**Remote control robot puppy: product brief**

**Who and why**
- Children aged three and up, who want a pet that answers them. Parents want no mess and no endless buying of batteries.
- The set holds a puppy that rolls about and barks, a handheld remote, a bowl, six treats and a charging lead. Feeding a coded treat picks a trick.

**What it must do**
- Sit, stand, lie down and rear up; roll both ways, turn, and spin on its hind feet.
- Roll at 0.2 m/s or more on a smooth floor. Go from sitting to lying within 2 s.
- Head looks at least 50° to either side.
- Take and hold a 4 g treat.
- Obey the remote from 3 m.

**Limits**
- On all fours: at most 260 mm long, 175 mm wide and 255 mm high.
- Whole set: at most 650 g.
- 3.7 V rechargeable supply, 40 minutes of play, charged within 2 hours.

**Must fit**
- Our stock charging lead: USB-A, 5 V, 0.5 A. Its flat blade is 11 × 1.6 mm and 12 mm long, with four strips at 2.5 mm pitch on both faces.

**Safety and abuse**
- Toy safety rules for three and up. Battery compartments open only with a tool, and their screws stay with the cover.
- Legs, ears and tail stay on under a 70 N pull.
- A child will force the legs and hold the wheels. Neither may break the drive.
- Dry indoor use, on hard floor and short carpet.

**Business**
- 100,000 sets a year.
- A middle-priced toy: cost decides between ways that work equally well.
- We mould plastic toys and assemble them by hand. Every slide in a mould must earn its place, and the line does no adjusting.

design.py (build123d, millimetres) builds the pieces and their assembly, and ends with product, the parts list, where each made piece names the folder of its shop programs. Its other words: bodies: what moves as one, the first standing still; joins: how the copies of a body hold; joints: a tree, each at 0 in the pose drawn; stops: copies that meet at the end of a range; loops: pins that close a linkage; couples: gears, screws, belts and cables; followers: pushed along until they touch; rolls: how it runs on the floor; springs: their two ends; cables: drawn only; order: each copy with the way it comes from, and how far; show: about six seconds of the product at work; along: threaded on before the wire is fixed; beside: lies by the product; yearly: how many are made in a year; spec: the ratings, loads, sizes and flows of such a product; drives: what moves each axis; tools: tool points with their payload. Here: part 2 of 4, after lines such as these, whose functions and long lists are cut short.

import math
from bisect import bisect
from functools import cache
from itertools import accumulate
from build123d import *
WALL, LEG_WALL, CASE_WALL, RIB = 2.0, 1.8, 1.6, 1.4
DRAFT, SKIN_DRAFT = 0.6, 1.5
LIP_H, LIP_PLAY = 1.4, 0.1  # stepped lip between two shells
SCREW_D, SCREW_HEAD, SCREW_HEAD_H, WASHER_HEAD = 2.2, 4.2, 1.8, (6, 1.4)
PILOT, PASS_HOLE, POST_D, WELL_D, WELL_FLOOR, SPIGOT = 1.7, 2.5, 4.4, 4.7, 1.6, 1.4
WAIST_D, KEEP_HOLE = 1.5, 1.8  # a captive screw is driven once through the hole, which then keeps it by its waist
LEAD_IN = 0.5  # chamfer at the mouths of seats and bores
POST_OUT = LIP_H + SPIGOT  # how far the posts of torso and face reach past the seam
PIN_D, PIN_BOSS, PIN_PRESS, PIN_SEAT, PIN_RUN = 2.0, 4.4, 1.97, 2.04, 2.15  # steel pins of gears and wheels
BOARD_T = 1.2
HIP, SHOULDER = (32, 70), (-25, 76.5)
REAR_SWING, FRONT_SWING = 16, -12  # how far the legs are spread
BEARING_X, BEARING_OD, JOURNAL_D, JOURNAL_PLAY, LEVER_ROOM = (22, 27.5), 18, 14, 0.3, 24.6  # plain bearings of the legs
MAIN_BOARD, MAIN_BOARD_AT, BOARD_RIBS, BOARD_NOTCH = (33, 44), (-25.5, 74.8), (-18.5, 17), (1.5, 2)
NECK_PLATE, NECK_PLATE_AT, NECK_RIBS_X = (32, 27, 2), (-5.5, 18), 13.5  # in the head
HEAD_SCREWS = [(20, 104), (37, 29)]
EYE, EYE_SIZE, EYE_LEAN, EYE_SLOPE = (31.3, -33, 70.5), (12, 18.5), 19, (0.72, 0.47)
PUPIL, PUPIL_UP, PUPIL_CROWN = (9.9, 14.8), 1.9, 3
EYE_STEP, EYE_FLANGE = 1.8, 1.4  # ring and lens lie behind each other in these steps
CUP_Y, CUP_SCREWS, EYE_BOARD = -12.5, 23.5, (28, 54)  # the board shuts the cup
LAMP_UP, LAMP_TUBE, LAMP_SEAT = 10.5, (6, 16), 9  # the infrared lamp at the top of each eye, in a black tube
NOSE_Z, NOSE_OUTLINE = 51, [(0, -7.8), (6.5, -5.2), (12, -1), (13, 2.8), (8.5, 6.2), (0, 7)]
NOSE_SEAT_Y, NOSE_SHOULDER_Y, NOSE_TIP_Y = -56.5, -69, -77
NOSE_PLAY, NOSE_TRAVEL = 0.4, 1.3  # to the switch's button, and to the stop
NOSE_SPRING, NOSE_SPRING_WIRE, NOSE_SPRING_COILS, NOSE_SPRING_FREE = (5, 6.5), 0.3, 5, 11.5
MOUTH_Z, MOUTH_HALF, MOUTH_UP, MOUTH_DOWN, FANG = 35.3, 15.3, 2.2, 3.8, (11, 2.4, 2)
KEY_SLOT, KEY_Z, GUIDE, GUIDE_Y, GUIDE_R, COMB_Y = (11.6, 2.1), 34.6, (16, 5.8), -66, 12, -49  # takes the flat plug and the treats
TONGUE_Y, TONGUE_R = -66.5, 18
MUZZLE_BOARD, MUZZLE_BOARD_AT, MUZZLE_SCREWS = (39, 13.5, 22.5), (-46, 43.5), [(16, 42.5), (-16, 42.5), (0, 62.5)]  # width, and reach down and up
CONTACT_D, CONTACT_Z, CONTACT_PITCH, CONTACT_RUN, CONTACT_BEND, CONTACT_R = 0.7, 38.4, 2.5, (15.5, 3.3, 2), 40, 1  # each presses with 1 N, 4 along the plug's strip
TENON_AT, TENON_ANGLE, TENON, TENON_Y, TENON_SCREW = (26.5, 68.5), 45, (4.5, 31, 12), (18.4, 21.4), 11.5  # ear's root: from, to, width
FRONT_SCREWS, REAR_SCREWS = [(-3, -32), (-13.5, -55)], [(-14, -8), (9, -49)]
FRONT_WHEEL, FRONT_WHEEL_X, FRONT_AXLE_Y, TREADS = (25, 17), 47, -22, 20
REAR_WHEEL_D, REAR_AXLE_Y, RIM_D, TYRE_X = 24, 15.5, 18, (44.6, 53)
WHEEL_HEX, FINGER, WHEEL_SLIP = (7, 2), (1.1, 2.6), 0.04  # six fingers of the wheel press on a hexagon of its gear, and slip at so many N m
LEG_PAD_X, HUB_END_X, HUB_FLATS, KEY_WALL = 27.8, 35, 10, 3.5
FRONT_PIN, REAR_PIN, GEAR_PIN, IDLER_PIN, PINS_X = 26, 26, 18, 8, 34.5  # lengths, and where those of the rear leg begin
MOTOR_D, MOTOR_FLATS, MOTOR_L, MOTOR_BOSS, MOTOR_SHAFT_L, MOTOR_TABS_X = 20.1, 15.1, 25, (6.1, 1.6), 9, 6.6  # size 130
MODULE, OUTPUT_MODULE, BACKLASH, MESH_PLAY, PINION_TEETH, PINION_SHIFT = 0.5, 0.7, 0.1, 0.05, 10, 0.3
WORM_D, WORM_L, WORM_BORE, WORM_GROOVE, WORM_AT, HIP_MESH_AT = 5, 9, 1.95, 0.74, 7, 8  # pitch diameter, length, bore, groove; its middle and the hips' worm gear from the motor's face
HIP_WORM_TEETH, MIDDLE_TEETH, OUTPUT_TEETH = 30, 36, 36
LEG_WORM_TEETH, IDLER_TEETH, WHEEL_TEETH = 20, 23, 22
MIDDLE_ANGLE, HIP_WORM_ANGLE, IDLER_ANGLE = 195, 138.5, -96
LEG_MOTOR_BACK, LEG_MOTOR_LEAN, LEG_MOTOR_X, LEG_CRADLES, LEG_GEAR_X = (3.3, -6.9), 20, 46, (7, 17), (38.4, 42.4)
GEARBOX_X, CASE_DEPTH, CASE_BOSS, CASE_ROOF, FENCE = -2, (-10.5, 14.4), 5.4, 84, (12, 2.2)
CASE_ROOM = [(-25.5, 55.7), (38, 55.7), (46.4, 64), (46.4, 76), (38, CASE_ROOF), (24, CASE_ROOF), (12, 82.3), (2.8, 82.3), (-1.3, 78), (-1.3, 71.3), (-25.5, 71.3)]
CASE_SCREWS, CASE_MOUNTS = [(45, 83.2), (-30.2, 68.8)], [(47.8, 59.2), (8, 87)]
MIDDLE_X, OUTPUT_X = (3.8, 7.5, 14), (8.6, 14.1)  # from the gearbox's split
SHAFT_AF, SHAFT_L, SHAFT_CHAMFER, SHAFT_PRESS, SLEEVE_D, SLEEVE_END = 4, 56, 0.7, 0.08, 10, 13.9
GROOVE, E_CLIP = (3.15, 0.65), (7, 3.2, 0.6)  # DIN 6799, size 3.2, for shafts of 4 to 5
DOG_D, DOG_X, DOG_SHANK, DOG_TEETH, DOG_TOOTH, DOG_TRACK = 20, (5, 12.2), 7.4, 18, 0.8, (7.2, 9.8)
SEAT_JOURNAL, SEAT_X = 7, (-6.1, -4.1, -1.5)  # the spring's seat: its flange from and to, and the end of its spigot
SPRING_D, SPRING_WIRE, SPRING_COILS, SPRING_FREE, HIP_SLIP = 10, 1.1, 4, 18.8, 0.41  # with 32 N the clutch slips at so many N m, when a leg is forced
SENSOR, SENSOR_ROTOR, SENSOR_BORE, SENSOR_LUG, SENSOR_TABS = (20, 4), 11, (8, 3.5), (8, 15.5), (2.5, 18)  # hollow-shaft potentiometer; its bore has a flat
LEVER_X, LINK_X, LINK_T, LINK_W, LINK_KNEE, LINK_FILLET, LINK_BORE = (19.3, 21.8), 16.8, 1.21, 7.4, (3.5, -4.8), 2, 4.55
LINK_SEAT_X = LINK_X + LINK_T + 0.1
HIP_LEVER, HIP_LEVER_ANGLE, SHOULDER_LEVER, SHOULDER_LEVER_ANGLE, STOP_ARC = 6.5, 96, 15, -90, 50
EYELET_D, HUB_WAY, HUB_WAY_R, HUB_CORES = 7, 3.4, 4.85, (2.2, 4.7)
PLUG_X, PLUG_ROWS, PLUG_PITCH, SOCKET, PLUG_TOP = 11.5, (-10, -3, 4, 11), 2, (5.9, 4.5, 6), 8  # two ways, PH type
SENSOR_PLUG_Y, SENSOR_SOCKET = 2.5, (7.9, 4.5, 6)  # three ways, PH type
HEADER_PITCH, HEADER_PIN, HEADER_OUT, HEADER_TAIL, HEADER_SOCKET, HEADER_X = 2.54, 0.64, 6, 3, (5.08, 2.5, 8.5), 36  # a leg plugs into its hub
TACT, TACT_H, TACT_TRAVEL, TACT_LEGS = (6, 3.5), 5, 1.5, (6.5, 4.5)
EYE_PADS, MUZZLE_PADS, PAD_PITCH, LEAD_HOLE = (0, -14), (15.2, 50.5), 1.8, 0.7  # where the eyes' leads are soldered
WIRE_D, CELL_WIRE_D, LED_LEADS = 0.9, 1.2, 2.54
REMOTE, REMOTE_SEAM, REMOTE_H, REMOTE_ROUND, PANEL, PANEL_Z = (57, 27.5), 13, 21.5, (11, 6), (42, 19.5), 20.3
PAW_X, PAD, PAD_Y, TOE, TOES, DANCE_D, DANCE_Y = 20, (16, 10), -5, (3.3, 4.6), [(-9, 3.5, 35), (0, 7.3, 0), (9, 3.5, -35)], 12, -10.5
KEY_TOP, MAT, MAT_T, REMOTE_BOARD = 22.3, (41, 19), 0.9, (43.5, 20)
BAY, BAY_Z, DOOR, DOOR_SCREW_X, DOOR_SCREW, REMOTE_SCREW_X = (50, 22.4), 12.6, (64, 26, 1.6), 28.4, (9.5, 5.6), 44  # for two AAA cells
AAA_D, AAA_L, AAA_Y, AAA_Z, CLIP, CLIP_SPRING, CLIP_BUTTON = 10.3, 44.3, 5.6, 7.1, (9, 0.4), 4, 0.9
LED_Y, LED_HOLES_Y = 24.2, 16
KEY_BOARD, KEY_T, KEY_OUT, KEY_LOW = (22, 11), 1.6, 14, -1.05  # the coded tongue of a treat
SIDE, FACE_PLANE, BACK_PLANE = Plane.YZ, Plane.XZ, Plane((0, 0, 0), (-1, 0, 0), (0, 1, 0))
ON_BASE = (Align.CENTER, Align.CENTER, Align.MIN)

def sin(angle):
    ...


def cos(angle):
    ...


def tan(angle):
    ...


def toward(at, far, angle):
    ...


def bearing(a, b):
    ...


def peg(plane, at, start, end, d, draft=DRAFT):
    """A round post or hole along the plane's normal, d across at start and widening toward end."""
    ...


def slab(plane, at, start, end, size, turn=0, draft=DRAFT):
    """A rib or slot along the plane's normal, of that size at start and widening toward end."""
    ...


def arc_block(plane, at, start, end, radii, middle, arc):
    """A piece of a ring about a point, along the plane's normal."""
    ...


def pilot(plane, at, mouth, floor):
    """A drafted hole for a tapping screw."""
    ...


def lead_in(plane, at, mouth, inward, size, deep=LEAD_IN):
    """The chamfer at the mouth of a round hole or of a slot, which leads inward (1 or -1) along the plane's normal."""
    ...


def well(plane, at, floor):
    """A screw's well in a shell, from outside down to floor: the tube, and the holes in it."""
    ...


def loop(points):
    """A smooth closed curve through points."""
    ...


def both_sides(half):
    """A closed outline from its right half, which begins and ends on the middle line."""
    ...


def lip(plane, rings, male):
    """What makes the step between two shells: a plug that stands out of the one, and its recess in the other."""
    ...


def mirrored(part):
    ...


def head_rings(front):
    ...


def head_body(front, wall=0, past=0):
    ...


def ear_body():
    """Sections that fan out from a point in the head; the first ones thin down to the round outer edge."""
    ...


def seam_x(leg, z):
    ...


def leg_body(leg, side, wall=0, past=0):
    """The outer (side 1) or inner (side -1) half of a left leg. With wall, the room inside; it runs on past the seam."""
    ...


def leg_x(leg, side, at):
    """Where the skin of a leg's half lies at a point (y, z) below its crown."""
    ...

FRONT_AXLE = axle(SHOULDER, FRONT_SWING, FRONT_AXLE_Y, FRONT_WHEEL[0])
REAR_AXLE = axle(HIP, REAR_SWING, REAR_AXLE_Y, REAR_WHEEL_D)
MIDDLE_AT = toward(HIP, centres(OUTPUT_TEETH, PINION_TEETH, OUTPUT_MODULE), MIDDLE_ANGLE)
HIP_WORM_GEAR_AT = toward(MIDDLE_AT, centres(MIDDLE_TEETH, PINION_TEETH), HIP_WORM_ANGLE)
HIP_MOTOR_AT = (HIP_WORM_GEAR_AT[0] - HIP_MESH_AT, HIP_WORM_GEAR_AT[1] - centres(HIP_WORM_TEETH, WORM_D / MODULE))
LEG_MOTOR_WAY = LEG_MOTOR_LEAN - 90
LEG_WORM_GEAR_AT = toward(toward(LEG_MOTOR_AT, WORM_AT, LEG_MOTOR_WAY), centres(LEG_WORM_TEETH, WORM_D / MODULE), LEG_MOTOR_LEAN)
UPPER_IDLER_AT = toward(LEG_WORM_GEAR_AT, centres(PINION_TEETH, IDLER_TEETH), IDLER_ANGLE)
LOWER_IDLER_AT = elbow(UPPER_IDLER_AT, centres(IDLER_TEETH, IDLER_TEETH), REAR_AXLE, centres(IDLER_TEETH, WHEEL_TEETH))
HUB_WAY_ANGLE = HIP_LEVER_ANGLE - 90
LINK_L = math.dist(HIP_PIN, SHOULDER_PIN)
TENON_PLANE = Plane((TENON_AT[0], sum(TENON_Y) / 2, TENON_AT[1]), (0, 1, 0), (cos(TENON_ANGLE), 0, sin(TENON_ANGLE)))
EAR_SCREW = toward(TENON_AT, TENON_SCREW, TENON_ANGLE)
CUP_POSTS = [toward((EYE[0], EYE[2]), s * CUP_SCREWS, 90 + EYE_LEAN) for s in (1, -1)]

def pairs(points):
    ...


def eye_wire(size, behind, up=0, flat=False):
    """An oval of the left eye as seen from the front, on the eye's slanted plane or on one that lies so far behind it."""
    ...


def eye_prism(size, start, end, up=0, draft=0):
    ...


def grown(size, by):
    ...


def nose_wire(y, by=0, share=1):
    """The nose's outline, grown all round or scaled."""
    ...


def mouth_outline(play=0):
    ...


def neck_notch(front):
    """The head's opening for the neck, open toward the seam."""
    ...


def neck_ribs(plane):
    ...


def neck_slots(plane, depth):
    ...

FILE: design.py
def make_face_shell():
    post_end = -MUZZLE_BOARD_AT[0] + CASE_WALL
    posts = [(at, -POST_OUT) for at in pairs(HEAD_SCREWS)] + [(at, -CUP_Y) for at in pairs(CUP_POSTS)] + [(at, post_end) for at in MUZZLE_SCREWS]
    eye = [eye_prism(EYE_SIZE, -5, 5), eye_prism(grown(EYE_SIZE, EYE_FLANGE + 0.15), EYE_STEP, 4.6)]
    with BuildPart() as room:
        add(head_body(True, WALL, 3))
        add([*neck_ribs(FACE_PLANE), *[peg(FACE_PLANE, at, start, 80, POST_D) for at, start in posts]], mode=Mode.SUBTRACT)
        add(Solid.make_loft([nose_wire(NOSE_SEAT_Y, 2), nose_wire(-80, 2.7)], ruled=True), mode=Mode.SUBTRACT)  # the nose's guide
        add(slab(FACE_PLANE, toward(MUZZLE_SCREWS[-1], POST_D / 2, -90), -NOSE_SEAT_Y, 80, (POST_D - 1, 2)), mode=Mode.SUBTRACT)  # a web from the guide to the post above it
    with BuildPart() as mouth:
        with BuildSketch(FACE_PLANE.offset(52)):
            add(mouth_outline())
            with Locations(*pairs([(FANG[0], MOUTH_Z + 1.6)])):
                Ellipse(FANG[1] / 2, FANG[2], mode=Mode.SUBTRACT)
        extrude(amount=25)
    with BuildPart() as face:
        add(head_body(True))
        add([lip(FACE_PLANE, head_rings(True), True), *[peg(FACE_PLANE, at, -POST_OUT, 1, POST_D) for at in pairs(HEAD_SCREWS)]])
        add(room.part, mode=Mode.SUBTRACT)
        add([*eye, *[e.mirror(Plane.YZ) for e in eye], mouth.part, Solid.make_loft([nose_wire(NOSE_SEAT_Y + 1, 0.62), nose_wire(-80, -0.3)], ruled=True)], mode=Mode.SUBTRACT)
        add([Solid.extrude(Face(nose_wire(NOSE_SEAT_Y, 1.6)), (0, 2.5, 0)), neck_notch(True), *neck_slots(FACE_PLANE, NECK_PLATE[1] / 2 - NECK_PLATE_AT[0])], mode=Mode.SUBTRACT)
        add([pilot(FACE_PLANE, at, start - 1, start + 8) for at, start in posts], mode=Mode.SUBTRACT)
    return face.part


def ear_slot(reach=34):
    return slab(TENON_PLANE, (0, 0), 14.5, reach, (TENON_Y[1] - TENON_Y[0] + 0.2, TENON[2] + 0.2))


def make_head_back():
    wells = [well(BACK_PLANE, at, WELL_FLOOR + POST_OUT) for at in pairs(HEAD_SCREWS)]
    with BuildPart() as room:
        add(head_body(False, WALL, 3))
        add([*neck_ribs(BACK_PLANE), *[tube for tube, _ in wells], *[peg(BACK_PLANE, at, TENON_Y[1], 50, POST_D + 0.6) for at in pairs([EAR_SCREW])]], mode=Mode.SUBTRACT)
    with BuildPart() as back:
        add(head_body(False))
        add(lip(BACK_PLANE, head_rings(False), False), mode=Mode.SUBTRACT)
        add(room.part, mode=Mode.SUBTRACT)
        add([neck_notch(False), *neck_slots(BACK_PLANE, NECK_PLATE[1] / 2 + NECK_PLATE_AT[0]), ear_slot(), ear_slot().mirror(Plane.YZ)], mode=Mode.SUBTRACT)
        add([*[hole for _, holes in wells for hole in holes], *[pilot(BACK_PLANE, at, TENON_Y[1] - 1, TENON_Y[1] + 7.2) for at in pairs([EAR_SCREW])]], mode=Mode.SUBTRACT)
    return back.part


def ear_hole():
    return peg(FACE_PLANE, EAR_SCREW, -70, -TENON_Y[0] + 0.5, PASS_HOLE, 0)


@cache
def make_ear_left():
    with BuildPart() as ear:
        add(ear_body())
        add(head_body(False, -0.15, 6), mode=Mode.SUBTRACT)
        add(slab(TENON_PLANE, (0, 0), TENON[0], TENON[1], (TENON_Y[1] - TENON_Y[0], TENON[2]), draft=0))
        add(ear_hole(), mode=Mode.SUBTRACT)
    return ear.part


def make_ear_right():
    return mirrored(make_ear_left())


def make_light_ring_left():
    with BuildPart() as ring:
        add(eye_prism(grown(EYE_SIZE, -0.12), -0.2, EYE_STEP))
        add(eye_prism(grown(EYE_SIZE, EYE_FLANGE), EYE_STEP, 2 * EYE_STEP - 0.3))
        add(eye_prism(grown(PUPIL, 0.06), -1, 5, PUPIL_UP, SKIN_DRAFT), mode=Mode.SUBTRACT)
    return ring.part


def make_light_ring_right():
    return mirrored(make_light_ring_left())


def lens_dome(wall=0):
    size = grown(PUPIL, -wall)
    crown = [eye_wire((size[0] * f, size[1] * f), 1.4 * wall - 0.2 - PUPIL_CROWN * (1 - f * f), PUPIL_UP) for f in (1, 0.9, 0.75, 0.55, 0.3, 0.08)]
    return Solid.make_loft(crown).fuse(eye_prism(size, 1.4 * wall - 0.2, 3 * EYE_STEP - 0.6 + wall, PUPIL_UP, SKIN_DRAFT))


def make_lens_left():
    """Tinted, and clear to infrared; its flange stops short of the bottom, where the ring takes its light."""
    with BuildPart() as lens:
        add(eye_prism(grown(EYE_SIZE, EYE_FLANGE), 2 * EYE_STEP - 0.3, 3 * EYE_STEP - 0.6))
        add(slab(FACE_PLANE, toward((EYE[0], EYE[2]), -PUPIL[1] - 6, 90 + EYE_LEAN), 0, 60, (40, 13), EYE_LEAN, 0), mode=Mode.SUBTRACT)
        add(lens_dome())
        add(lens_dome(1.4), mode=Mode.SUBTRACT)
    return lens.part


def make_lens_right():
    return mirrored(make_lens_left())


def cup_body(wall=0, past=0):
    return Solid.make_loft([eye_wire(grown(EYE_SIZE, EYE_FLANGE - wall), 3 * EYE_STEP - 0.6 - past), eye_wire(grown(EYE_SIZE, EYE_FLANGE + 0.6 - wall), CUP_Y + 0.5 + 2 * past, flat=True)], ruled=True)


def make_eye_cup_left():
    """A white reflector, open at both ends, that clamps lens and ring and carries the eye's board."""
    centre = (EYE[0], EYE[2])
    with BuildPart() as cup:
        with BuildSketch(FACE_PLANE.offset(-CUP_Y)):
            with Locations(centre):
                Ellipse(*grown(EYE_SIZE, EYE_FLANGE + 1.4), rotation=EYE_LEAN)
                SlotCenterToCenter(2 * CUP_SCREWS, 6.5, rotation=90 + EYE_LEAN)
            with Locations(*CUP_POSTS):
                Circle(PASS_HOLE / 2, mode=Mode.SUBTRACT)
        extrude(amount=-CASE_WALL)
        add(cup_body())
        add(cup_body(1.3, 1), mode=Mode.SUBTRACT)
    return cup.part


def make_eye_cup_right():
    return mirrored(make_eye_cup_left())


def make_lamp_tube():
    """Keeps the infrared lamp's light out of cup and head. The lamp sits on its shoulder, and the lamp's leads hold it on the board."""
    across, long = LAMP_TUBE
    with BuildPart() as tube:
        add(peg(Plane.XY, (0, 0), long, 0, across))
        add([peg(Plane.XY, (0, 0), LAMP_SEAT, long + 1, 3.9), peg(Plane.XY, (0, 0), LAMP_SEAT + 1, -1, 3.2)], mode=Mode.SUBTRACT)
    return tube.part


def nose_body(wall=0):
    rise, back = NOSE_TIP_Y - NOSE_SHOULDER_Y + wall, NOSE_SEAT_Y + 1 + wall
    shank = [nose_wire(back + (NOSE_SHOULDER_Y - back) * k / 6, 0.35 - 0.08 * k - wall) for k in range(7)]
    crown = [nose_wire(NOSE_SHOULDER_Y + rise * sin(a), -wall - 0.15, cos(a) ** 0.8) for a in (14, 28, 42, 55, 67, 78, 86)]
    return Solid.make_loft(shank + crown)


def make_nose():
    """The mode button: a spring on the stem's fins holds its flange against the face, with the stem clear of the switch."""
    with BuildPart() as nose:
        add(nose_body())
        add(Solid.extrude(Face(nose_wire(NOSE_SEAT_Y, 1.4)), (0, RIB, 0)))
        add(nose_body(CASE_WALL), mode=Mode.SUBTRACT)
        add(peg(FACE_PLANE, (0, NOSE_Z), TACT_H + NOSE_PLAY - MUZZLE_BOARD_AT[0], -NOSE_TIP_Y - 1, 2.8))
        add([slab(FACE_PLANE, (0, NOSE_Z), TACT[1] + NOSE_SPRING[1] - MUZZLE_BOARD_AT[0], -NOSE_TIP_Y - 1.2, (NOSE_SPRING[0] + 0.6, 1.2), turn) for turn in (0, 90)])
    return nose.part


def coil(outer, wire, length):
    with BuildPart() as spring:
        Cylinder(outer / 2, length, align=ON_BASE)
        Cylinder(outer / 2 - wire, length, align=ON_BASE, mode=Mode.SUBTRACT)
    return spring.part


def make_nose_spring():
    return coil(NOSE_SPRING[0], NOSE_SPRING_WIRE, NOSE_SPRING[1])


def tongue_outline(play=0.0):
    with BuildSketch() as outline:
        add(mouth_outline(0.3 - play))
        with Locations((0, KEY_Z - 5)):
            Rectangle(2 * (FANG[0] - 1 + play), 10, mode=Mode.INTERSECT)
    return outline.sketch


def make_tongue():
    """The floor of the treats' slot."""
    with BuildPart() as tongue:
        with BuildSketch(FACE_PLANE.offset(-MUZZLE_BOARD_AT[0])):
            add(tongue_outline())
        extrude(amount=MUZZLE_BOARD_AT[0] - TONGUE_Y + 1)
        with Locations((0, TONGUE_Y + TONGUE_R, KEY_Z)):
            Cylinder(TONGUE_R, 20, mode=Mode.INTERSECT)
    return tongue.part


def nose_hood(by, start, end, taper):
    return Solid.make_loft([nose_wire(start, by), nose_wire(end, by + taper)], ruled=True)


def make_mouth_guide():
    """A dark roof over the tongue leads a treat under the contacts, which lie in its comb. Its hood stops the nose, and shades the infrared receiver."""
    back, stop, middle = -MUZZLE_BOARD_AT[0], NOSE_SEAT_Y + RIB + NOSE_TRAVEL, (0, KEY_Z + GUIDE[1] / 2 + 0.2)
    with BuildPart() as roof:
        add(slab(FACE_PLANE, middle, 1 - GUIDE_Y, back + 1, GUIDE))
        with Locations((0, GUIDE_Y + GUIDE_R, KEY_Z)):
            Cylinder(GUIDE_R, 20, mode=Mode.INTERSECT)
        add([slab(FACE_PLANE, (0, KEY_Z), -COMB_Y, 1 - GUIDE_Y, (KEY_SLOT[0] - 0.2, 2 * KEY_SLOT[1] - 0.2)),
             lead_in(FACE_PLANE, (0, KEY_Z), -GUIDE_Y, -1, (KEY_SLOT[0], 2 * KEY_SLOT[1]), 1.2)], mode=Mode.SUBTRACT)
        add([slab(FACE_PLANE, (x, CONTACT_Z - 1.5), -COMB_Y, 1 - GUIDE_Y, (1, 4.8)) for x in CONTACTS_X], mode=Mode.SUBTRACT)
    with BuildPart() as guide:
        with BuildSketch(FACE_PLANE.offset(back)):
            with Locations((0, KEY_Z + 2.2)):
                RectangleRounded(2 * MOUTH_HALF + 1, 13.6, 3)
            for at in MUZZLE_SCREWS:
                SlotCenterPoint((Vector(0, MUZZLE_SCREWS[0][1]) + Vector(at)) / 2, at, 6)
            with Locations(*MUZZLE_SCREWS):
                Circle(PASS_HOLE / 2, mode=Mode.SUBTRACT)
            add(tongue_outline(0.04), mode=Mode.SUBTRACT)
        extrude(amount=CASE_WALL)
        add([roof.part, nose_hood(0.85, -back, stop, -0.15)])
        add([nose_hood(-0.6, 1 - back, stop - 1, 0.2), *[peg(FACE_PLANE, (x, CONTACT_Z), back - 1, 1 - COMB_Y, CONTACT_D + 0.1, 0) for x in CONTACTS_X]], mode=Mode.SUBTRACT)
    return guide.part


def make_mouth_contact():
    """Gilded bronze wire, from its end behind the board forward to a bow that presses on a treat's strip."""
    with BuildPart() as contact:
        with BuildLine(Plane.XZ) as wire:
            run = Line((0, 0), (CONTACT_RUN[0], 0))
            run = JernArc(run @ 1, run % 1, CONTACT_R, -CONTACT_BEND)
            run = Line(run @ 1, run @ 1 + (run % 1) * CONTACT_RUN[1])
            run = JernArc(run @ 1, run % 1, CONTACT_R, 2 * CONTACT_BEND)
            Line(run @ 1, run @ 1 + (run % 1) * CONTACT_RUN[2])
        with BuildSketch(Plane.YZ):
            Circle(CONTACT_D / 2)
        sweep(path=wire.line)
    return contact.part


# ---- Legs

INWARD = Plane((0, 0, 0), (0, 1, 0), (-1, 0, 0))  # the pull of a leg's inner shell; its second axis is -z


def inward(at):
    return at[0], -at[1]


def hub_key(turn, end=HUB_END_X, play=0.0):
    """The hub's end, and its socket in the leg: round with two flats, and tapered, so that the hub's screw draws it tight."""
    ends, less = (end, LEG_PAD_X - 0.1), play - 0.15 - 2 * (end - HUB_END_X) * tan(DRAFT)
    return peg(SIDE, (0, 0), *ends, JOURNAL_D + less).intersect(slab(SIDE, (0, 0), *ends, (HUB_FLATS + less, 20), turn)).solid()


def key_boss(turn, far):
    """The wall round the leg's socket, as thick at its corners as behind its flats."""
    ends = HUB_END_X - LEAD_IN, far
    return peg(SIDE, (0, 0), *ends, JOURNAL_D + 2 * KEY_WALL).intersect(slab(SIDE, (0, 0), *ends, (HUB_FLATS + 2 * KEY_WALL, 30), turn)).solid()


def key_lead_in(turn):
    ends = LEG_PAD_X + LEAD_IN + 0.1, LEG_PAD_X - 1
    return peg(SIDE, (0, 0), *ends, JOURNAL_D - 0.2, 45).intersect(slab(SIDE, (0, 0), *ends, (HUB_FLATS - 0.2, 20), turn, 45)).solid()


def key_turn(leg):
    return HIP_LEVER_ANGLE - REAR_SWING if leg == "rear" else SHOULDER_LEVER_ANGLE - FRONT_SWING


def header_seat():
    """A bridge over the rear leg's socket, and the holes in it for the motor's pin header."""
    turn = HUB_WAY_ANGLE - REAR_SWING
    cut = lambda out, start, end, wide: slab(SIDE, toward((0, 0), HUB_WAY_R + out - 2, turn), start, end, (4, wide), turn, 0)
    bridge = slab(SIDE, toward((0, 0), HUB_WAY_R + 1.25, turn), HEADER_X + 2.4, 15, (4.8, 2 * HEADER_PITCH + 2.6), turn)
    return bridge, [cut(HEADER_PITCH / 2 + 0.03, HEADER_X, HEADER_X + 3, 2 * HEADER_PITCH + 0.06), cut(0.7, HUB_END_X - 1, HEADER_X + 1, HUB_WAY)]


def leg_meet(leg, at):
    """Where a post of the outer shell meets the well of the inner one."""
    return round(seam_x(leg, at[1]) - 1.5, 1)


def motor_seat():
    """The room of the leg's motor, with its two bearing bosses."""
    way = Plane((LEG_MOTOR_X, *LEG_MOTOR_BACK), (1, 0, 0), (0, cos(LEG_MOTOR_WAY), sin(LEG_MOTOR_WAY)))
    can = peg(way, (0, 0), -0.05, MOTOR_L + 0.05, MOTOR_D + 0.1, 0).intersect(slab(way, (0, 0), -1, MOTOR_L + 1, (MOTOR_FLATS + 0.1, 30), draft=0)).solid()
    return [can, peg(way, (0, 0), -2, MOTOR_L + 2, MOTOR_BOSS[0] + 0.1, 0)]


def wheel_window(leg, side):
    if leg == "front":
        return wheel_barrel(0.8).moved(Pos(FRONT_WHEEL_X, *FRONT_AXLE) * SIDE.location)
    with BuildPart() as window:
        add(peg(SIDE, REAR_AXLE, TYRE_X[1] + 0.8 if side > 0 else LEG_GEAR_X[1] + 0.1, sum(TYRE_X) / 2 - side * 8, REAR_WHEEL_D + 1.4))
        if side > 0:
            fillet(window.edges().sort_by(Axis.X)[-1], 2.5)
        else:
            add(peg(SIDE, REAR_AXLE, LEG_GEAR_X[0] - 0.3, TYRE_X[0], MODULE * (WHEEL_TEETH + 2) + 0.7))  # room for the wheel's gear
        add(slab(SIDE, (REAR_AXLE[0], REAR_AXLE[1] - 10), TYRE_X[1] + 0.3 if side > 0 else LEG_GEAR_X[1] + 0.3, sum(TYRE_X) / 2 - side * 7, (REAR_WHEEL_D - 1.4, 14)))
    return window.part


def leg_bosses(leg, side):
    """Each pin's boss in that half: where, its face, and the floor of its hole. The pins are pressed into the inner half, and lead the outer one on."""
    if leg == "front":
        return [(FRONT_AXLE, FRONT_WHEEL_X + side * (FRONT_WHEEL[1] / 2 + 1), FRONT_WHEEL_X + side * FRONT_PIN / 2 + 0.3 * (side > 0))]
    if side < 0:
        return [(at, LEG_GEAR_X[0] - 0.2, PINS_X) for at in (LEG_WORM_GEAR_AT, UPPER_IDLER_AT, LOWER_IDLER_AT, REAR_AXLE)]
    return [(at, face, PINS_X + length + 0.3) for at, face, length in ((LEG_WORM_GEAR_AT, LEG_MOTOR_X + 2.2, GEAR_PIN), (UPPER_IDLER_AT, LEG_GEAR_X[1] + 0.3, GEAR_PIN), (REAR_AXLE, TYRE_X[1] + 0.9, REAR_PIN))]

def leg_shell(leg, side):
    """A half of a left leg. The inner one has the hub's socket and the wells; the outer one the posts and the pivot's screw."""
    screws = FRONT_SCREWS if leg == "front" else REAR_SCREWS
    far, bosses = 45 + side * 30, leg_bosses(leg, side)
    ribs = [peg(SIDE, at, face, far, PIN_BOSS, DRAFT if side > 0 else SKIN_DRAFT) for at, face, _ in bosses]
    holes = [peg(SIDE, at, floor, face - side, *((PIN_SEAT,) if side > 0 else (PIN_PRESS, 0))) for at, face, floor in bosses]
    holes += [lead_in(SIDE, at, face, side, PIN_SEAT, LEAD_IN if side > 0 else 0.3) for at, face, _ in bosses]
    if side > 0:
        ribs += [peg(SIDE, at, leg_meet(leg, at), far, POST_D) for at in screws] + [peg(SIDE, (0, 0), HUB_END_X, far, WELL_D + 2.2)]
        holes += [pilot(SIDE, at, leg_meet(leg, at) - 1, min(leg_meet(leg, at) + 9, leg_x(leg, 1, at) - 3)) for at in screws]
        holes += [peg(SIDE, (0, 0), HUB_END_X + WELL_FLOOR, far, WELL_D), peg(SIDE, (0, 0), HUB_END_X - 1, HUB_END_X + 2, PASS_HOLE, 0)]
    else:
        wells = [well(INWARD, inward(at), WELL_FLOOR - leg_meet(leg, at)) for at in screws]
        ribs += [tube for tube, _ in wells] + [key_boss(key_turn(leg), far)]
        holes += [hole for _, three in wells for hole in three] + [hub_key(key_turn(leg), HUB_END_X + 0.1), key_lead_in(key_turn(leg))]
    if leg == "rear" and side < 0:
        bridge, cuts = header_seat()
        ribs, holes = [*ribs, bridge], [*holes, *cuts]
    cradles = []
    if leg == "rear":
        stations = [(s, MOTOR_D + 3) for s in LEG_CRADLES] + [(MOTOR_L + 0.8, 10)] + [(-0.8, 9)] * (side > 0)
        cradles = [slab(SIDE, toward(LEG_MOTOR_BACK, s, LEG_MOTOR_WAY), LEG_MOTOR_X + side * 0.05, far, (RIB - 0.2, wide), LEG_MOTOR_WAY) for s, wide in stations]
    if leg == "rear" and side > 0:  # a fin that keeps the lower idler on its pin
        down = bearing(UPPER_IDLER_AT, LOWER_IDLER_AT)
        ribs.append(slab(SIDE, toward(UPPER_IDLER_AT, 4.8, down), LEG_GEAR_X[1] + 0.35, far, (7, RIB - 0.2), down))
    with BuildPart() as fittings:
        add(ribs + cradles)
        if cradles:
            add(motor_seat(), mode=Mode.SUBTRACT)
        add(leg_body(leg, side, LEG_WALL / 2, 12), mode=Mode.INTERSECT)
    with BuildPart() as shell:
        add(leg_body(leg, side))
        add(leg_body(leg, side, LEG_WALL, 1), mode=Mode.SUBTRACT)
        add(wheel_window(leg, side), mode=Mode.SUBTRACT)
        add(fittings.part)
        if side < 0:
            add(peg(SIDE, (0, 0), LEG_PAD_X, LEG_PAD_X + 3.5, BEARING_OD - 1.6))
        add(holes, mode=Mode.SUBTRACT)
    return shell.part


@cache
def make_front_outer_left():
    return leg_shell("front", 1)


@cache
def make_front_inner_left():
    return leg_shell("front", -1)


@cache
def make_rear_outer_left():
    return leg_shell("rear", 1)


@cache
def make_rear_inner_left():
    return leg_shell("rear", -1)


def make_front_outer_right():
    return mirrored(make_front_outer_left())


def make_front_inner_right():
    return mirrored(make_front_inner_left())


def make_rear_outer_right():
    return mirrored(make_rear_outer_left())


def make_rear_inner_right():
    return mirrored(make_rear_inner_left())


def wheel_barrel(by=0.0):
    r, half = FRONT_WHEEL[0] / 2 + by, FRONT_WHEEL[1] / 2 + by
    with BuildPart() as barrel:
        with BuildSketch(Plane.XZ):
            with BuildLine():
                ThreePointArc((r - 3, -half), (r, 0), (r - 3, half))
                Polyline((r - 3, half), (0, half), (0, -half), (r - 3, -half))
            make_face()
        revolve(axis=Axis.Z)
    return barrel.part


def make_front_wheel():
    """A ribbed barrel, cored from both sides down to a web."""
    r, half = FRONT_WHEEL[0] / 2, FRONT_WHEEL[1] / 2
    with BuildPart() as wheel:
        add(wheel_barrel())
        with BuildSketch(Plane.XZ):
            Polygon((2.9, 1.2), (r - 4.5, 1.2), (r - 4.2, half + 1), (2.6, half + 1), align=None)
            mirror(about=Plane.XZ)
        revolve(axis=Axis.Z, mode=Mode.SUBTRACT)
        for side in (1, -1):  # the tread: two staggered rows of grooves
            add([slab(Plane.XY, toward((0, 0), r, a), side * 0.8, side * half, (2.4, 1.3), a, 2) for a in range(90 * (side + 1) // TREADS, 360, 360 // TREADS)], mode=Mode.SUBTRACT)
        add([peg(Plane.XY, (0, 0), 0, end, PIN_RUN - 0.07) for end in (half + 1, -half - 1)], mode=Mode.SUBTRACT)
        add([lead_in(Plane.XY, (0, 0), side * half, -side, PIN_RUN) for side in (1, -1)], mode=Mode.SUBTRACT)
    return wheel.part


# ---- Drives

def tooth_edges(teeth, module, z):
    """Involute teeth at 20 degrees, the first on +x: for each its edges and then the root after it. The pinions' are shifted outward, and topped."""
    pitch, shift = module * teeth / 2, module * PINION_SHIFT * (teeth == PINION_TEETH)
    base, root, tip = pitch * cos(20), pitch - 1.25 * module + shift, pitch + module + shift * 2 / 3
    involute = lambda r: math.degrees(math.tan(a := math.acos(min(base / r, 1))) - a)
    half = lambda r: 90 / teeth - math.degrees((BACKLASH / 4 - shift * tan(20)) / pitch) + involute(pitch) - involute(r)
    low = max(base, root)
    for k in range(teeth):
        at = lambda r, side, step=0: Vector(*toward((0, 0), r, (k + step) * 360 / teeth + side * half(r)), z)
        flanks = [Edge.make_three_point_arc(at(low, side), at((low + tip) / 2, side), at(tip, side)) for side in (-1, 1)]
        feet = [Edge.make_line(at(root, side), at(low, side)) for side in (-1, 1) if low > root]
        yield [*flanks, *feet, Edge.make_line(at(tip, -1), at(tip, 1)), Edge.make_line(at(root, 1), at(root, -1, 1))]


def gear(teeth, start, end, module=MODULE):
    return Solid.extrude(Face(Wire([edge for tooth in tooth_edges(teeth, module, start) for edge in tooth])), (0, 0, end - start))


def hexagon(start, end, across=SHAFT_AF):
    return Solid.extrude(Face(Wire.make_polygon([(*toward((0, 0), across / 2 / cos(30), a), start) for a in range(0, 360, 60)])), (0, 0, end - start))


def hex_hole(mouth, floor):
    """A press fit on the cross shaft, so that the hips have no play, and its lead-in."""
    inward, across = math.copysign(1, floor - mouth), SHAFT_AF - SHAFT_PRESS
    return [hexagon(mouth - inward, floor, across), lead_in(Plane.XY, (0, 0), mouth, inward, across, 0.6)]


def pin_bore(mouth, end):
    """A gear's bore, with a lead-in where it goes onto its pin."""
    return [peg(Plane.XY, (0, 0), mouth - 1, end + 1, PIN_RUN, 0), lead_in(Plane.XY, (0, 0), mouth, 1, PIN_RUN, 0.3)]


def make_worm():
    """One right-hand start; the middle of its thread crosses +x at z = 0. The backlash comes off its gear."""
    lead, root, tip = math.pi * MODULE, WORM_D / 2 - 1.25 * MODULE, WORM_D / 2 + MODULE
    gap = lambda r: WORM_GROOVE / 2 + (r - WORM_D / 2) * tan(20)
    groove = Face(Wire.make_polygon([(r, 0, s * gap(r)) for r, s in ((root, -1), (tip + 0.05, -1), (tip + 0.05, 1), (root, 1))]))
    turn = Solid.sweep(groove, Wire([Edge.make_helix(lead, lead, WORM_D / 2)]), is_frenet=True)
    with BuildPart() as worm:
        Cylinder(tip, WORM_L, rotation=(0, 0, 90))
        for k in range(-4, 3):
            add(turn.moved(Pos(0, 0, (k + 0.5) * lead)), mode=Mode.SUBTRACT)
        Cylinder(WORM_BORE / 2, WORM_L, mode=Mode.SUBTRACT)
    return worm.part


def make_hip_worm_gear():
    with BuildPart() as wheel:
        add([gear(HIP_WORM_TEETH, -1.5, 1.5), gear(PINION_TEETH, 1.5, MIDDLE_X[1] + 0.4)])
        add(pin_bore(-1.5, MIDDLE_X[1]), mode=Mode.SUBTRACT)
    return wheel.part


def make_middle_gear():
    with BuildPart() as wheel:
        add([gear(MIDDLE_TEETH, *MIDDLE_X[:2]), gear(PINION_TEETH, *MIDDLE_X[1:], OUTPUT_MODULE)])
        add(pin_bore(MIDDLE_X[0], MIDDLE_X[2]), mode=Mode.SUBTRACT)
    return wheel.part


def dog_teeth(play=0.0):
    """Ridges on the clutch dog's face, with flanks of 45 degrees, that push the output gear back against its spring under overload."""
    outline = [(s * (0.25 + DOG_TOOTH * k + play), DOG_X[1] + (DOG_TOOTH + play) * (k - 1)) for s, k in ((-1, 1), (-1, 0), (1, 0), (1, 1))]
    tooth = Solid.extrude(Face(Wire.make_polygon([(DOG_TRACK[0] - 8 * play, y, z) for y, z in outline])), (DOG_TRACK[1] - DOG_TRACK[0] + 16 * play, 0, 0))
    return [tooth.rotate(Axis.Z, k * 360 / DOG_TEETH) for k in range(DOG_TEETH)]


def make_output_gear():
    """Turns and slides on the clutch dog, which lies in its recess."""
    with BuildPart() as wheel:
        add(gear(OUTPUT_TEETH, *OUTPUT_X, OUTPUT_MODULE))
        add([peg(Plane.XY, (0, 0), DOG_X[1], OUTPUT_X[1] + 1, DOG_D + 0.4), peg(Plane.XY, (0, 0), OUTPUT_X[0] - 0.1, OUTPUT_X[1], DOG_SHANK + 0.15)], mode=Mode.SUBTRACT)
        add(dog_teeth(0.02), mode=Mode.SUBTRACT)
    return wheel.part


def make_clutch_dog():
    """Pressed on the cross shaft; its shank carries the output gear and its sleeve runs in the case."""
    end = SLEEVE_END - GEARBOX_X
    with BuildPart() as dog:
        add([peg(Plane.XY, (0, 0), DOG_X[1], OUTPUT_X[1], DOG_D, 0), *dog_teeth()])
        add([peg(Plane.XY, (0, 0), end, OUTPUT_X[1], SLEEVE_D, 0), peg(Plane.XY, (0, 0), *DOG_X, DOG_SHANK - 0.15)])
        chamfer([dog.faces().sort_by(Axis.Z)[k].edge() for k in (0, -1)], LEAD_IN)
        add(hex_hole(DOG_X[0], end + 1), mode=Mode.SUBTRACT)
    return dog.part


def flatted(start, end, play=0.0):
    """The sensor's bore, or the shaft in it: round, with a flat toward +x."""
    d, flat = SENSOR_BORE
    return peg(Plane.XY, (0, 0), start, end, d + 2 * play, 0).cut(slab(Plane.XY, (flat + play + 1, 0), start - 1, end + 1, (2, d), draft=0))


def make_spring_seat():
    """Pressed on the cross shaft, beyond the clutch: it seats the spring, runs in the case, and turns the sensor."""
    end, flange, face, spigot = -SLEEVE_END - GEARBOX_X, *SEAT_X
    with BuildPart() as seat:
        add([peg(Plane.XY, (0, 0), end, flange, SEAT_JOURNAL - 0.1, 0), flatted(CASE_DEPTH[0] + 0.2, flange, -0.02)])
        add([peg(Plane.XY, (0, 0), flange, face, SPRING_D + 1, 0), peg(Plane.XY, (0, 0), face, spigot, DOG_SHANK, 0)])
        chamfer([seat.faces().sort_by(Axis.Z)[k].edge() for k in (0, -1)], 0.3)
        add(hex_hole(spigot, end - 1), mode=Mode.SUBTRACT)
    return seat.part


SPRING_L = round(OUTPUT_X[0] - SEAT_X[1], 1)


def make_clutch_spring():
    return coil(SPRING_D, SPRING_WIRE, SPRING_L)


def make_cross_shaft():
    """Two clips in its grooves take the spring's force, so that the case bears none."""
    with BuildPart() as shaft:
        Cylinder(SHAFT_AF / 2 + SHAFT_CHAMFER - 0.2, SHAFT_L)
        chamfer(shaft.edges().filter_by(GeomType.CIRCLE), SHAFT_CHAMFER)
        add(hexagon(-SHAFT_L, SHAFT_L), mode=Mode.INTERSECT)
        with Locations(*[(0, 0, s * (SLEEVE_END + E_CLIP[2] - GROOVE[1] / 2)) for s in (1, -1)]):
            Cylinder(SHAFT_AF, GROOVE[1], mode=Mode.SUBTRACT)
            Cylinder(GROOVE[0] / 2, GROOVE[1])
    return shaft.part


GEARBOX_PINS = [(HIP_WORM_GEAR_AT, -1.7, MIDDLE_X[1] + 0.6), (MIDDLE_AT, MIDDLE_X[0] - 0.2, MIDDLE_X[2] + 0.2)]  # where, and the faces of its two bosses
GEARBOX_PIN = (-8, 24)


def case_prism(by, end, start=0):
    """The gearbox's room, grown all round and narrowing from the split."""
    outline = Wire.make_polygon(CASE_ROOM)
    return Solid.make_loft([outline.offset_2d(by - abs(z) * tan(DRAFT), Kind.INTERSECTION).moved(Pos(0, 0, z)) for z in (start, end)], ruled=True)


def case_notches(side):
    """Openings toward the split: the motor's rear bearing and terminals, and on the roof the wires' channel (left) or the sensor's lug (right)."""
    motor = Plane((*HIP_MOTOR_AT, 0), (0, 0, 1), (1, 0, 0))
    back, roof = (HIP_MOTOR_AT[0] - MOTOR_L - 1.5, HIP_MOTOR_AT[1]), CASE_ROOF + CASE_WALL
    at, size = (roof + 2.4, (FENCE[0] + 2, 4)) if side > 0 else (roof - 1, (SENSOR_LUG[0] + 0.1, 4))
    return [peg(motor, (0, 0), -MOTOR_L - 2.5, 2.2, MOTOR_BOSS[0] + 0.1, 0), slab(Plane.XY, back, side * (MOTOR_TABS_X + 1.2), -side, (2.8, 3.6)),
            slab(Plane.XY, (HIP[0] - (side > 0), at), CASE_DEPTH[side > 0], -side, size)]


def case_half(side):
    """A half of the hips' gearbox, lying on its split; its x and y are the dog's y and z."""
    depth = CASE_DEPTH[side > 0]
    with BuildPart() as case:
        add(case_prism(CASE_WALL + 0.1, depth + side * WALL))
        with BuildSketch():
            with Locations(*CASE_SCREWS, *CASE_MOUNTS):
                Circle(3.6)
        extrude(amount=side * CASE_WALL)
        if side > 0:
            for at in CASE_SCREWS:  # posts, each webbed to the wall
                web = bearing(at, HIP)
                add([peg(Plane.XY, at, 8, CASE_WALL - 0.5, POST_D), slab(Plane.XY, toward(at, POST_D / 2 + 0.5, web), 7.5, CASE_WALL - 0.5, (3, POST_D - 2), web)])
            add([peg(Plane.XY, at, depth + WALL + 0.8, depth + 1, PIN_BOSS) for at, *_ in GEARBOX_PINS])  # caps over the pins' seats
            add(slab(Plane.XY, (HIP[0] - 1, CASE_ROOF + CASE_WALL + FENCE[1] / 2 - 0.5), depth + WALL, 0, (FENCE[0], FENCE[1] + 1)))  # keeps the wires off the link
            add([pilot(Plane.XY, at, -1, 9) for at in CASE_SCREWS], mode=Mode.SUBTRACT)
        add([peg(Plane.XY, at, -3, 3, PASS_HOLE, 0) for at in CASE_MOUNTS + CASE_SCREWS * (side < 0)], mode=Mode.SUBTRACT)
        add(case_prism(0.2, depth), mode=Mode.SUBTRACT)
        add(slab(Plane.XY, (HIP_MOTOR_AT[0] + 0.8, HIP_MOTOR_AT[1] - 2.5), 0, depth + side * 0.5, (RIB - 0.2, 12)))  # holds the motor's front bearing
        add(case_notches(side), mode=Mode.SUBTRACT)
        add([peg(Plane.XY, at, faces[side > 0], depth + side * 0.5, CASE_BOSS if side < 0 else PIN_BOSS) for at, *faces in GEARBOX_PINS if abs(depth - faces[side > 0]) > 0.1])
        if side < 0:
            for top, wall, at in ((-2, CASE_ROOF - 1, HIP_WORM_GEAR_AT), (0, CASE_ROOM[0][1] - 0.6, MIDDLE_AT)):  # webs from the pins' bosses to the walls, and between them
                add(slab(Plane.XY, (at[0], (at[1] + wall) / 2), top, depth - 0.5, (RIB, abs(wall - at[1]))))
            span = math.dist(MIDDLE_AT, HIP_WORM_GEAR_AT)
            add(slab(Plane.XY, toward(MIDDLE_AT, span / 2, HIP_WORM_ANGLE), -2, depth - 0.5, (span, RIB), HIP_WORM_ANGLE))
        for at, *faces in GEARBOX_PINS:  # pressed into the right half
            floor, fit = (sum(GEARBOX_PIN) + 0.1, (PIN_SEAT, 0.3)) if side > 0 else (GEARBOX_PIN[0], (PIN_PRESS, 0))
            add([peg(Plane.XY, at, floor, -5 * side, *fit), lead_in(Plane.XY, at, min(faces[side > 0], CASE_DEPTH[1]), side, PIN_SEAT)], mode=Mode.SUBTRACT)
        bore = (SLEEVE_D if side > 0 else SEAT_JOURNAL) + 0.25
        add([peg(Plane.XY, HIP, 0, side * 20, bore, 0), lead_in(Plane.XY, HIP, depth, side, bore, 0.3)], mode=Mode.SUBTRACT)
    return case.part


def make_gearbox_left():
    return case_half(1)


def make_gearbox_right():
    return case_half(-1)


def hub(lever, back=LEVER_X[0]):
    """Along z, with its lever toward +x: link pin, flange with the lug that meets the torso's hard stops, journal, and the keyed end that a leg is screwed to."""
    with BuildPart() as part:
        with BuildSketch(Plane.XY.offset(back)):
            Circle(BEARING_OD / 2)
            SlotCenterPoint((lever / 2, 0), (lever, 0), EYELET_D)
        extrude(amount=LEVER_X[1] - back)
        add(arc_block(Plane.XY, (0, 0), back, LEVER_X[1], (BEARING_OD / 2 - 1, LEVER_ROOM / 2 - 0.3), 0, STOP_ARC))
        add([peg(Plane.XY, (0, 0), LEG_PAD_X - 0.05, LEVER_X[1], JOURNAL_D - 0.1), hub_key(0).moved(SIDE.location.inverse())])
        chamfer(part.faces().sort_by(Axis.Z)[-1].edges(), LEAD_IN)
        add([peg(Plane.XY, (lever, 0), LINK_X - 0.2, LEVER_X[0], POST_D, 0), peg(Plane.XY, (lever, 0), LINK_SEAT_X, LEVER_X[0], WASHER_HEAD[0], 0)])
        add([peg(Plane.XY, (lever, 0), 15, LEVER_X[1] + 0.4 if lever < BEARING_OD / 2 else 25, PILOT, 0), peg(Plane.XY, (0, 0), HUB_END_X + 1, SHAFT_L / 2 - 1, PILOT, 0)], mode=Mode.SUBTRACT)
    return part.part


def make_hip_hub():
    """An open groove takes the leg's socket and its wires; there are two, so that one hub serves both sides."""
    wide, thick, long = HEADER_SOCKET
    with BuildPart() as part:
        add(hub(HIP_LEVER))
        add(hex_hole(LEVER_X[0], SHAFT_L / 2 + 0.1), mode=Mode.SUBTRACT)
        for side in (1, -1):
            add(slab(Plane.XY, (0, side * (HUB_WAY_R + 2.3)), LEVER_X[0] - 1, HUB_END_X, (HUB_WAY, 6)), mode=Mode.SUBTRACT)
            add(slab(Plane.XY, (0, side * (HUB_WAY_R + thick / 2)), HUB_END_X - long, HUB_END_X + 1, (wide - 0.08, 2 * thick)), mode=Mode.SUBTRACT)
    return part.part


def make_shoulder_hub():
    """Its lever is thickened right up to the link, and bears a pull on the sitting dog's paw."""
    with BuildPart() as part:
        add(hub(SHOULDER_LEVER, LINK_SEAT_X))
        add([peg(Plane.XY, (0, 0), SHAFT_L / 2, 15, 5), *[peg(Plane.XY, (0, s * HUB_CORES[1]), HUB_END_X - WALL, 15, HUB_CORES[0]) for s in (1, -1)]], mode=Mode.SUBTRACT)  # cored
    return part.part


def make_link():
    """Steel, from the hip's pin to the shoulder's; its knee reaches over the cross shaft when the dog sits."""
    eyes = [(0, 0), (LINK_L, 0)]
    with BuildPart() as link:
        with BuildSketch() as outline:
            for eye in eyes:
                SlotCenterPoint((Vector(eye) + Vector(LINK_KNEE)) / 2, eye, LINK_W)
            fillet(outline.vertices().sort_by_distance((HIP_LEVER, 0, 0))[0], LINK_FILLET)
            with Locations(*eyes):
                Circle(LINK_BORE / 2, mode=Mode.SUBTRACT)
        extrude(amount=LINK_T)
    return link.part


def make_leg_worm_gear():
    with BuildPart() as wheel:
        add([gear(PINION_TEETH, LEG_GEAR_X[0] - LEG_MOTOR_X, -1.5), gear(LEG_WORM_TEETH, -1.5, 1.5), peg(Plane.XY, (0, 0), 1.5, 2, PIN_BOSS, 0)])
        add(pin_bore(LEG_GEAR_X[0] - LEG_MOTOR_X, 2), mode=Mode.SUBTRACT)
    return wheel.part


def make_idler():
    wide = LEG_GEAR_X[1] - LEG_GEAR_X[0]
    with BuildPart() as wheel:
        add(gear(IDLER_TEETH, 0, wide))
        add([*pin_bore(0, wide), lead_in(Plane.XY, (0, 0), wide, -1, PIN_RUN, 0.3)], mode=Mode.SUBTRACT)
    return wheel.part


WHEEL_FLANGE_X = LEG_GEAR_X[1] + 0.7  # clear of the idler, with the end play of both
WHEEL_HUB_X = WHEEL_FLANGE_X + WHEEL_HEX[1]


def make_wheel_gear():
    with BuildPart() as wheel:
        add([gear(WHEEL_TEETH, LEG_GEAR_X[0], WHEEL_FLANGE_X), hexagon(WHEEL_FLANGE_X, WHEEL_HUB_X, WHEEL_HEX[0])])
        chamfer(wheel.faces().sort_by(Axis.Z)[-1].edges(), 0.4)
        add(pin_bore(LEG_GEAR_X[0], WHEEL_HUB_X), mode=Mode.SUBTRACT)
    return wheel.part


def make_rear_wheel():
    """Flange, rim and web, with the fingers that let it slip when the dog is pushed or held. The tyre stands out of sole and heel, so that it also drives when the dog rears."""
    face = TYRE_X[1] + 0.5
    web = face - RIB
    with BuildPart() as wheel:
        add([peg(Plane.XY, (0, 0), WHEEL_FLANGE_X, TYRE_X[0], REAR_WHEEL_D - 1, 0), peg(Plane.XY, (0, 0), face, TYRE_X[0], RIM_D - 0.2, 1)])
        add(peg(Plane.XY, (0, 0), web, WHEEL_FLANGE_X - 1, RIM_D - 3, 1), mode=Mode.SUBTRACT)
        add(peg(Plane.XY, (0, 0), WHEEL_HUB_X, web + 0.5, PIN_BOSS - 0.2))
        add([slab(Plane.XY, toward((0, 0), (WHEEL_HEX[0] + FINGER[0]) / 2 - 0.03, a), WHEEL_FLANGE_X + 0.2, web + 0.5, FINGER, a) for a in range(30, 360, 60)])
        add(pin_bore(WHEEL_HUB_X, face), mode=Mode.SUBTRACT)
    return wheel.part


def make_tyre():
    with BuildPart() as tyre:
        add(peg(Plane.XY, (0, 0), *TYRE_X, REAR_WHEEL_D, 0))
        fillet(tyre.edges().filter_by(GeomType.CIRCLE), 2)
        add(peg(Plane.XY, (0, 0), TYRE_X[1] + 0.5, TYRE_X[0] - 1, RIM_D - 0.7, 1), mode=Mode.SUBTRACT)
    return tyre.part


# ---- Circuit boards, bare

def bare_board(outline, holes=(), thick=BOARD_T):
    with BuildPart() as board:
        with BuildSketch():
            add(outline)
            for at, d in holes:
                with Locations(at):
                    Circle(d / 2, mode=Mode.SUBTRACT)
        extrude(amount=thick)
    return board.part


SOCKETS = [*[(PLUG_X, y) for y in PLUG_ROWS], (-PLUG_X, PLUG_ROWS[-1])]  # hip motor, slide switch, speaker, left motor, right motor
SENSOR_HOLES = [(-PLUG_X, SENSOR_PLUG_Y + k * PLUG_PITCH) for k in (1, 0, -1)]
CELL_HOLES = [(-PLUG_X, PLUG_ROWS[0] + s * 1.75) for s in (-1, 1)]
LAMP_HOLES = [(s * LED_LEADS / 2, LAMP_UP) for s in (1, -1)]
EYE_HOLES = [(0, s * CUP_SCREWS) for s in (1, -1)]
MUZZLE_HOLES = [(x, z - MUZZLE_BOARD_AT[1]) for x, z in MUZZLE_SCREWS]
CONTACTS_X = [CONTACT_PITCH * k for k in (-1.5, -0.5, 0.5, 1.5)]
MOUTH_HOLES = [(x, CONTACT_Z - MUZZLE_BOARD_AT[1]) for x in CONTACTS_X]
TACT_HOLES = [(sx * TACT_LEGS[0] / 2, NOSE_Z - MUZZLE_BOARD_AT[1] + sy * TACT_LEGS[1] / 2) for sx in (1, -1) for sy in (1, -1)]
EYE_PAD_HOLES = [(EYE_PADS[0] + PAD_PITCH * k, EYE_PADS[1]) for k in (-1.5, -0.5, 0.5, 1.5)]
EYE_LEAD_HOLES = [[(s * MUZZLE_PADS[0], MUZZLE_PADS[1] - MUZZLE_BOARD_AT[1] + PAD_PITCH * k) for k in (-1.5, -0.5, 0.5, 1.5)] for s in (1, -1)]
REMOTE_BOARD_Z, CLIP_X = BAY_Z + 1.8, BAY[0] / 2 - CLIP[1]
CLIP_HOLES, LED_HOLES = [(CLIP_X + CLIP[1] / 2, s * AAA_Y) for s in (1, -1)], pairs([(LED_LEADS / 2, LED_HOLES_Y)])


def make_main_board():
    with BuildSketch() as outline:
        RectangleRounded(*MAIN_BOARD, 2)
        with Locations(*pairs([(MAIN_BOARD[0] / 2, y) for y in BOARD_RIBS])):  # the torso's ribs hold it in these notches
            RectangleRounded(2 * BOARD_NOTCH[0], BOARD_NOTCH[1], 0.5, mode=Mode.SUBTRACT)
    pins = [*[(x, y + s * PLUG_PITCH / 2) for x, y in SOCKETS for s in (1, -1)], *SENSOR_HOLES]
    return bare_board(outline.sketch, [*[(at, 0.75) for at in pins], *[(at, CELL_WIRE_D) for at in CELL_HOLES]])


def make_eye_board():
    w, h = EYE_BOARD[0] / 2, EYE_BOARD[1] / 2
    with BuildSketch() as outline:
        Polygon(*both_sides([(0, -h), (3.2, -h), (w, -0.4 * h), (w, 0.4 * h), (3.2, h), (0, h)]), align=None)
        fillet(outline.vertices().filter_by(lambda v: abs(v.X) > 1), 2)
    return bare_board(outline.sketch, [*[(at, PASS_HOLE) for at in EYE_HOLES], *[(at, LEAD_HOLE) for at in EYE_PAD_HOLES], *[(at, 0.9) for at in LAMP_HOLES]])


def make_muzzle_board():
    w, low, high = MUZZLE_BOARD[0] / 2, *MUZZLE_BOARD[1:]
    with BuildSketch() as outline:
        Polygon(*both_sides([(0, -low), (w - 6, -low), (w, -5), (w, 3), (w - 2.5, 10.5), (4.5, high), (0, high)]), align=None)
        fillet(outline.vertices().filter_by(lambda v: abs(v.X) > 1), 2)
    drills = (MUZZLE_HOLES, PASS_HOLE), (TACT_HOLES, 1.1), (MOUTH_HOLES, CONTACT_D + 0.2), (EYE_LEAD_HOLES[0], LEAD_HOLE), (EYE_LEAD_HOLES[1], LEAD_HOLE)
    return bare_board(outline.sketch, [(at, d) for holes, d in drills for at in holes])


def make_remote_board():
    a, b = REMOTE_BOARD
    with BuildSketch() as outline:
        Polygon(*both_sides([(0, -b), (18, -b), (34, -13), (a, -5), (a, 5), (34, 13), (18, b), (0, b)]), align=None)
        with Locations(*pairs([(REMOTE_SCREW_X, 0)])):
            Circle(POST_D / 2 + 0.25, mode=Mode.SUBTRACT)
    return bare_board(outline.sketch, [*[(at, 1.5) for at in CLIP_HOLES], *[(at, 0.9) for at in LED_HOLES]])


def make_treat_key():
    with BuildSketch() as outline:
        with Locations((KEY_BOARD[0] / 2, 0)):
            Rectangle(*KEY_BOARD)
        chamfer(outline.vertices().group_by(Axis.X)[0], 1)
    return bare_board(outline.sketch, thick=KEY_T)


# ---- Remote

REMOTE_UP, REMOTE_DOWN = Plane.XY.offset(REMOTE_SEAM), Plane((0, 0, REMOTE_SEAM), (1, 0, 0), (0, 0, -1))
KEYS = [(0, DANCE_Y), *[(s * PAW_X + x, y) for s in (-1, 1) for x, y, _ in [(0, PAD_Y, 0), *TOES]]]


def oval(size, z, by=0.0):
    return Wire([Edge.make_ellipse(*grown(size, by), Plane.XY.offset(z))])


def oval_prism(size, start, end, by=0.0):
    return Solid.extrude(Face(oval(size, start, by)), (0, 0, end - start))


@cache
def remote_body(side, wall=0, past=0):
    """The upper (side 1) or lower (side -1) half. With wall, the room inside."""
    high = (REMOTE_H - REMOTE_SEAM if side > 0 else REMOTE_SEAM) - wall
    ring = lambda t, z: oval([full - wall - (edge - wall / 2) * (1 - cos(t)) - tan(SKIN_DRAFT) * z for full, edge in zip(REMOTE, REMOTE_ROUND)], REMOTE_SEAM + side * z)
    return Solid.make_loft([ring(0, -past)] * bool(past) + [ring(t, high * sin(t) / sin(80)) for t in range(0, 81, 10)])


def key_outlines(by=0.0):
    with BuildSketch() as keys:
        with Locations((0, DANCE_Y)):
            Circle(DANCE_D / 2 + by)
        for side in (1, -1):
            w, h = PAD[0] / 2 + by, PAD[1] / 2 + by
            add(Face(loop([Vector(side * PAW_X + x * w, PAD_Y + y * h) for x, y in both_sides([(0, -0.95), (0.6, -1), (0.98, -0.55), (0.8, 0.1), (0.42, 0.72), (0, 1)])])))
            for x, y, turn in TOES:
                with Locations((side * PAW_X + x, y)):
                    Ellipse(*grown(TOE, by), rotation=turn)
    return keys.sketch


def led_notch():
    return peg(BACK_PLANE, (0, REMOTE_SEAM), LED_Y - 1, LED_Y + 6, 3.2, 0)


def make_remote_top():
    with BuildPart() as room:
        add(remote_body(1, WALL, 2))
        split(bisect_by=Plane.XY.offset(PANEL_Z - WALL), keep=Keep.BOTTOM)
        add([peg(REMOTE_UP, at, -SPIGOT, 12, POST_D) for at in pairs([(REMOTE_SCREW_X, 0)])], mode=Mode.SUBTRACT)
    with BuildPart() as top:
        add(remote_body(1))
        add([oval_prism(REMOTE, REMOTE_SEAM - LIP_H + 0.2, REMOTE_SEAM + 0.3, -WALL / 2 - LIP_PLAY), *[peg(REMOTE_UP, at, -SPIGOT, 1, POST_D) for at in pairs([(REMOTE_SCREW_X, 0)])]])
        add(room.part, mode=Mode.SUBTRACT)
        add(Solid.make_loft([oval(PANEL, PANEL_Z), oval(PANEL, REMOTE_H + 0.5, 1.7)], ruled=True), mode=Mode.SUBTRACT)
        with BuildSketch(Plane.XY.offset(PANEL_Z + 1)):
            add(key_outlines(0.25))
        extrude(amount=-WALL - 2, mode=Mode.SUBTRACT)
        add([led_notch(), slab(BACK_PLANE, (0, REMOTE_SEAM - 1.5), LED_Y - 1, LED_Y + 6, (3.2, 3), draft=0)], mode=Mode.SUBTRACT)
        add([pilot(REMOTE_UP, at, -SPIGOT - 1, 6.3) for at in pairs([(REMOTE_SCREW_X, 0)])], mode=Mode.SUBTRACT)
    return top.part


def door_outline(by=0.0):
    with BuildSketch() as outline:
        RectangleRounded(*grown(DOOR[:2], 2 * by), 3 + by)
    return outline.sketch


def make_remote_bottom():
    wells = [well(REMOTE_DOWN, at, WELL_FLOOR + SPIGOT) for at in pairs([(REMOTE_SCREW_X, 0)])]
    with BuildPart() as room:
        add(remote_body(-1, WALL, 3))
        add([*[tube for tube, _ in wells], *[peg(Plane.XY, at, DOOR_SCREW[0] + 0.5, 0, POST_D) for at in pairs([(DOOR_SCREW_X, 0)])]], mode=Mode.SUBTRACT)
        add(slab(Plane.XY, (0, 0), REMOTE_BOARD_Z, 0, (BAY[0] + 2 * CASE_WALL, BAY[1] + 2 * WALL)), mode=Mode.SUBTRACT)
        extrude(door_outline(1.5), DOOR[2] + CASE_WALL, mode=Mode.SUBTRACT)
    with BuildPart() as bottom:
        add([remote_body(-1), slab(Plane.XY, (0, 0), REMOTE_BOARD_Z, REMOTE_SEAM - 1, (BAY[0] + 2 * CASE_WALL, BAY[1] + 2 * WALL))])
        add(oval_prism(REMOTE, REMOTE_SEAM - LIP_H, REMOTE_SEAM + 1, -WALL / 2).cut(oval_prism(REMOTE, 0, 20, -WALL - 1)), mode=Mode.SUBTRACT)
        add(room.part, mode=Mode.SUBTRACT)
        extrude(door_outline(0.15), DOOR[2], mode=Mode.SUBTRACT)
        add([slab(Plane.XY, (0, 0), BAY_Z, -1, BAY), slab(Plane.XY, (-BAY[0] / 2 + 0.5, 0), BAY_Z, -1, (1, BAY[1] + 1.6))], mode=Mode.SUBTRACT)  # bay, and a groove for the bridge
        add([slab(Plane.XY, (CLIP_X, s * AAA_Y), BAY_Z - 1, REMOTE_BOARD_Z + 1, (1, 2.4), draft=0) for s in (1, -1)], mode=Mode.SUBTRACT)
        add([led_notch(), *[hole for _, holes in wells for hole in holes], *[pilot(Plane.XY, at, 0, DOOR_SCREW[0] + 1.5) for at in pairs([(DOOR_SCREW_X, 0)])]], mode=Mode.SUBTRACT)
        add([peg(Plane.XY, at, DOOR_SCREW[1], 0, PASS_HOLE - 0.1) for at in pairs([(DOOR_SCREW_X, 0)])], mode=Mode.SUBTRACT)  # the screws back out freely
    return bottom.part

def make_remote_door():
    with BuildPart() as door:
        extrude(door_outline(), DOOR[2])
        with Locations(*[Location((x, 0, 0), (180, 0, 0)) for x in (DOOR_SCREW_X, -DOOR_SCREW_X)]):
            CounterSinkHole(KEEP_HOLE / 2, SCREW_HEAD / 2, counter_sink_angle=90)
    return door.part
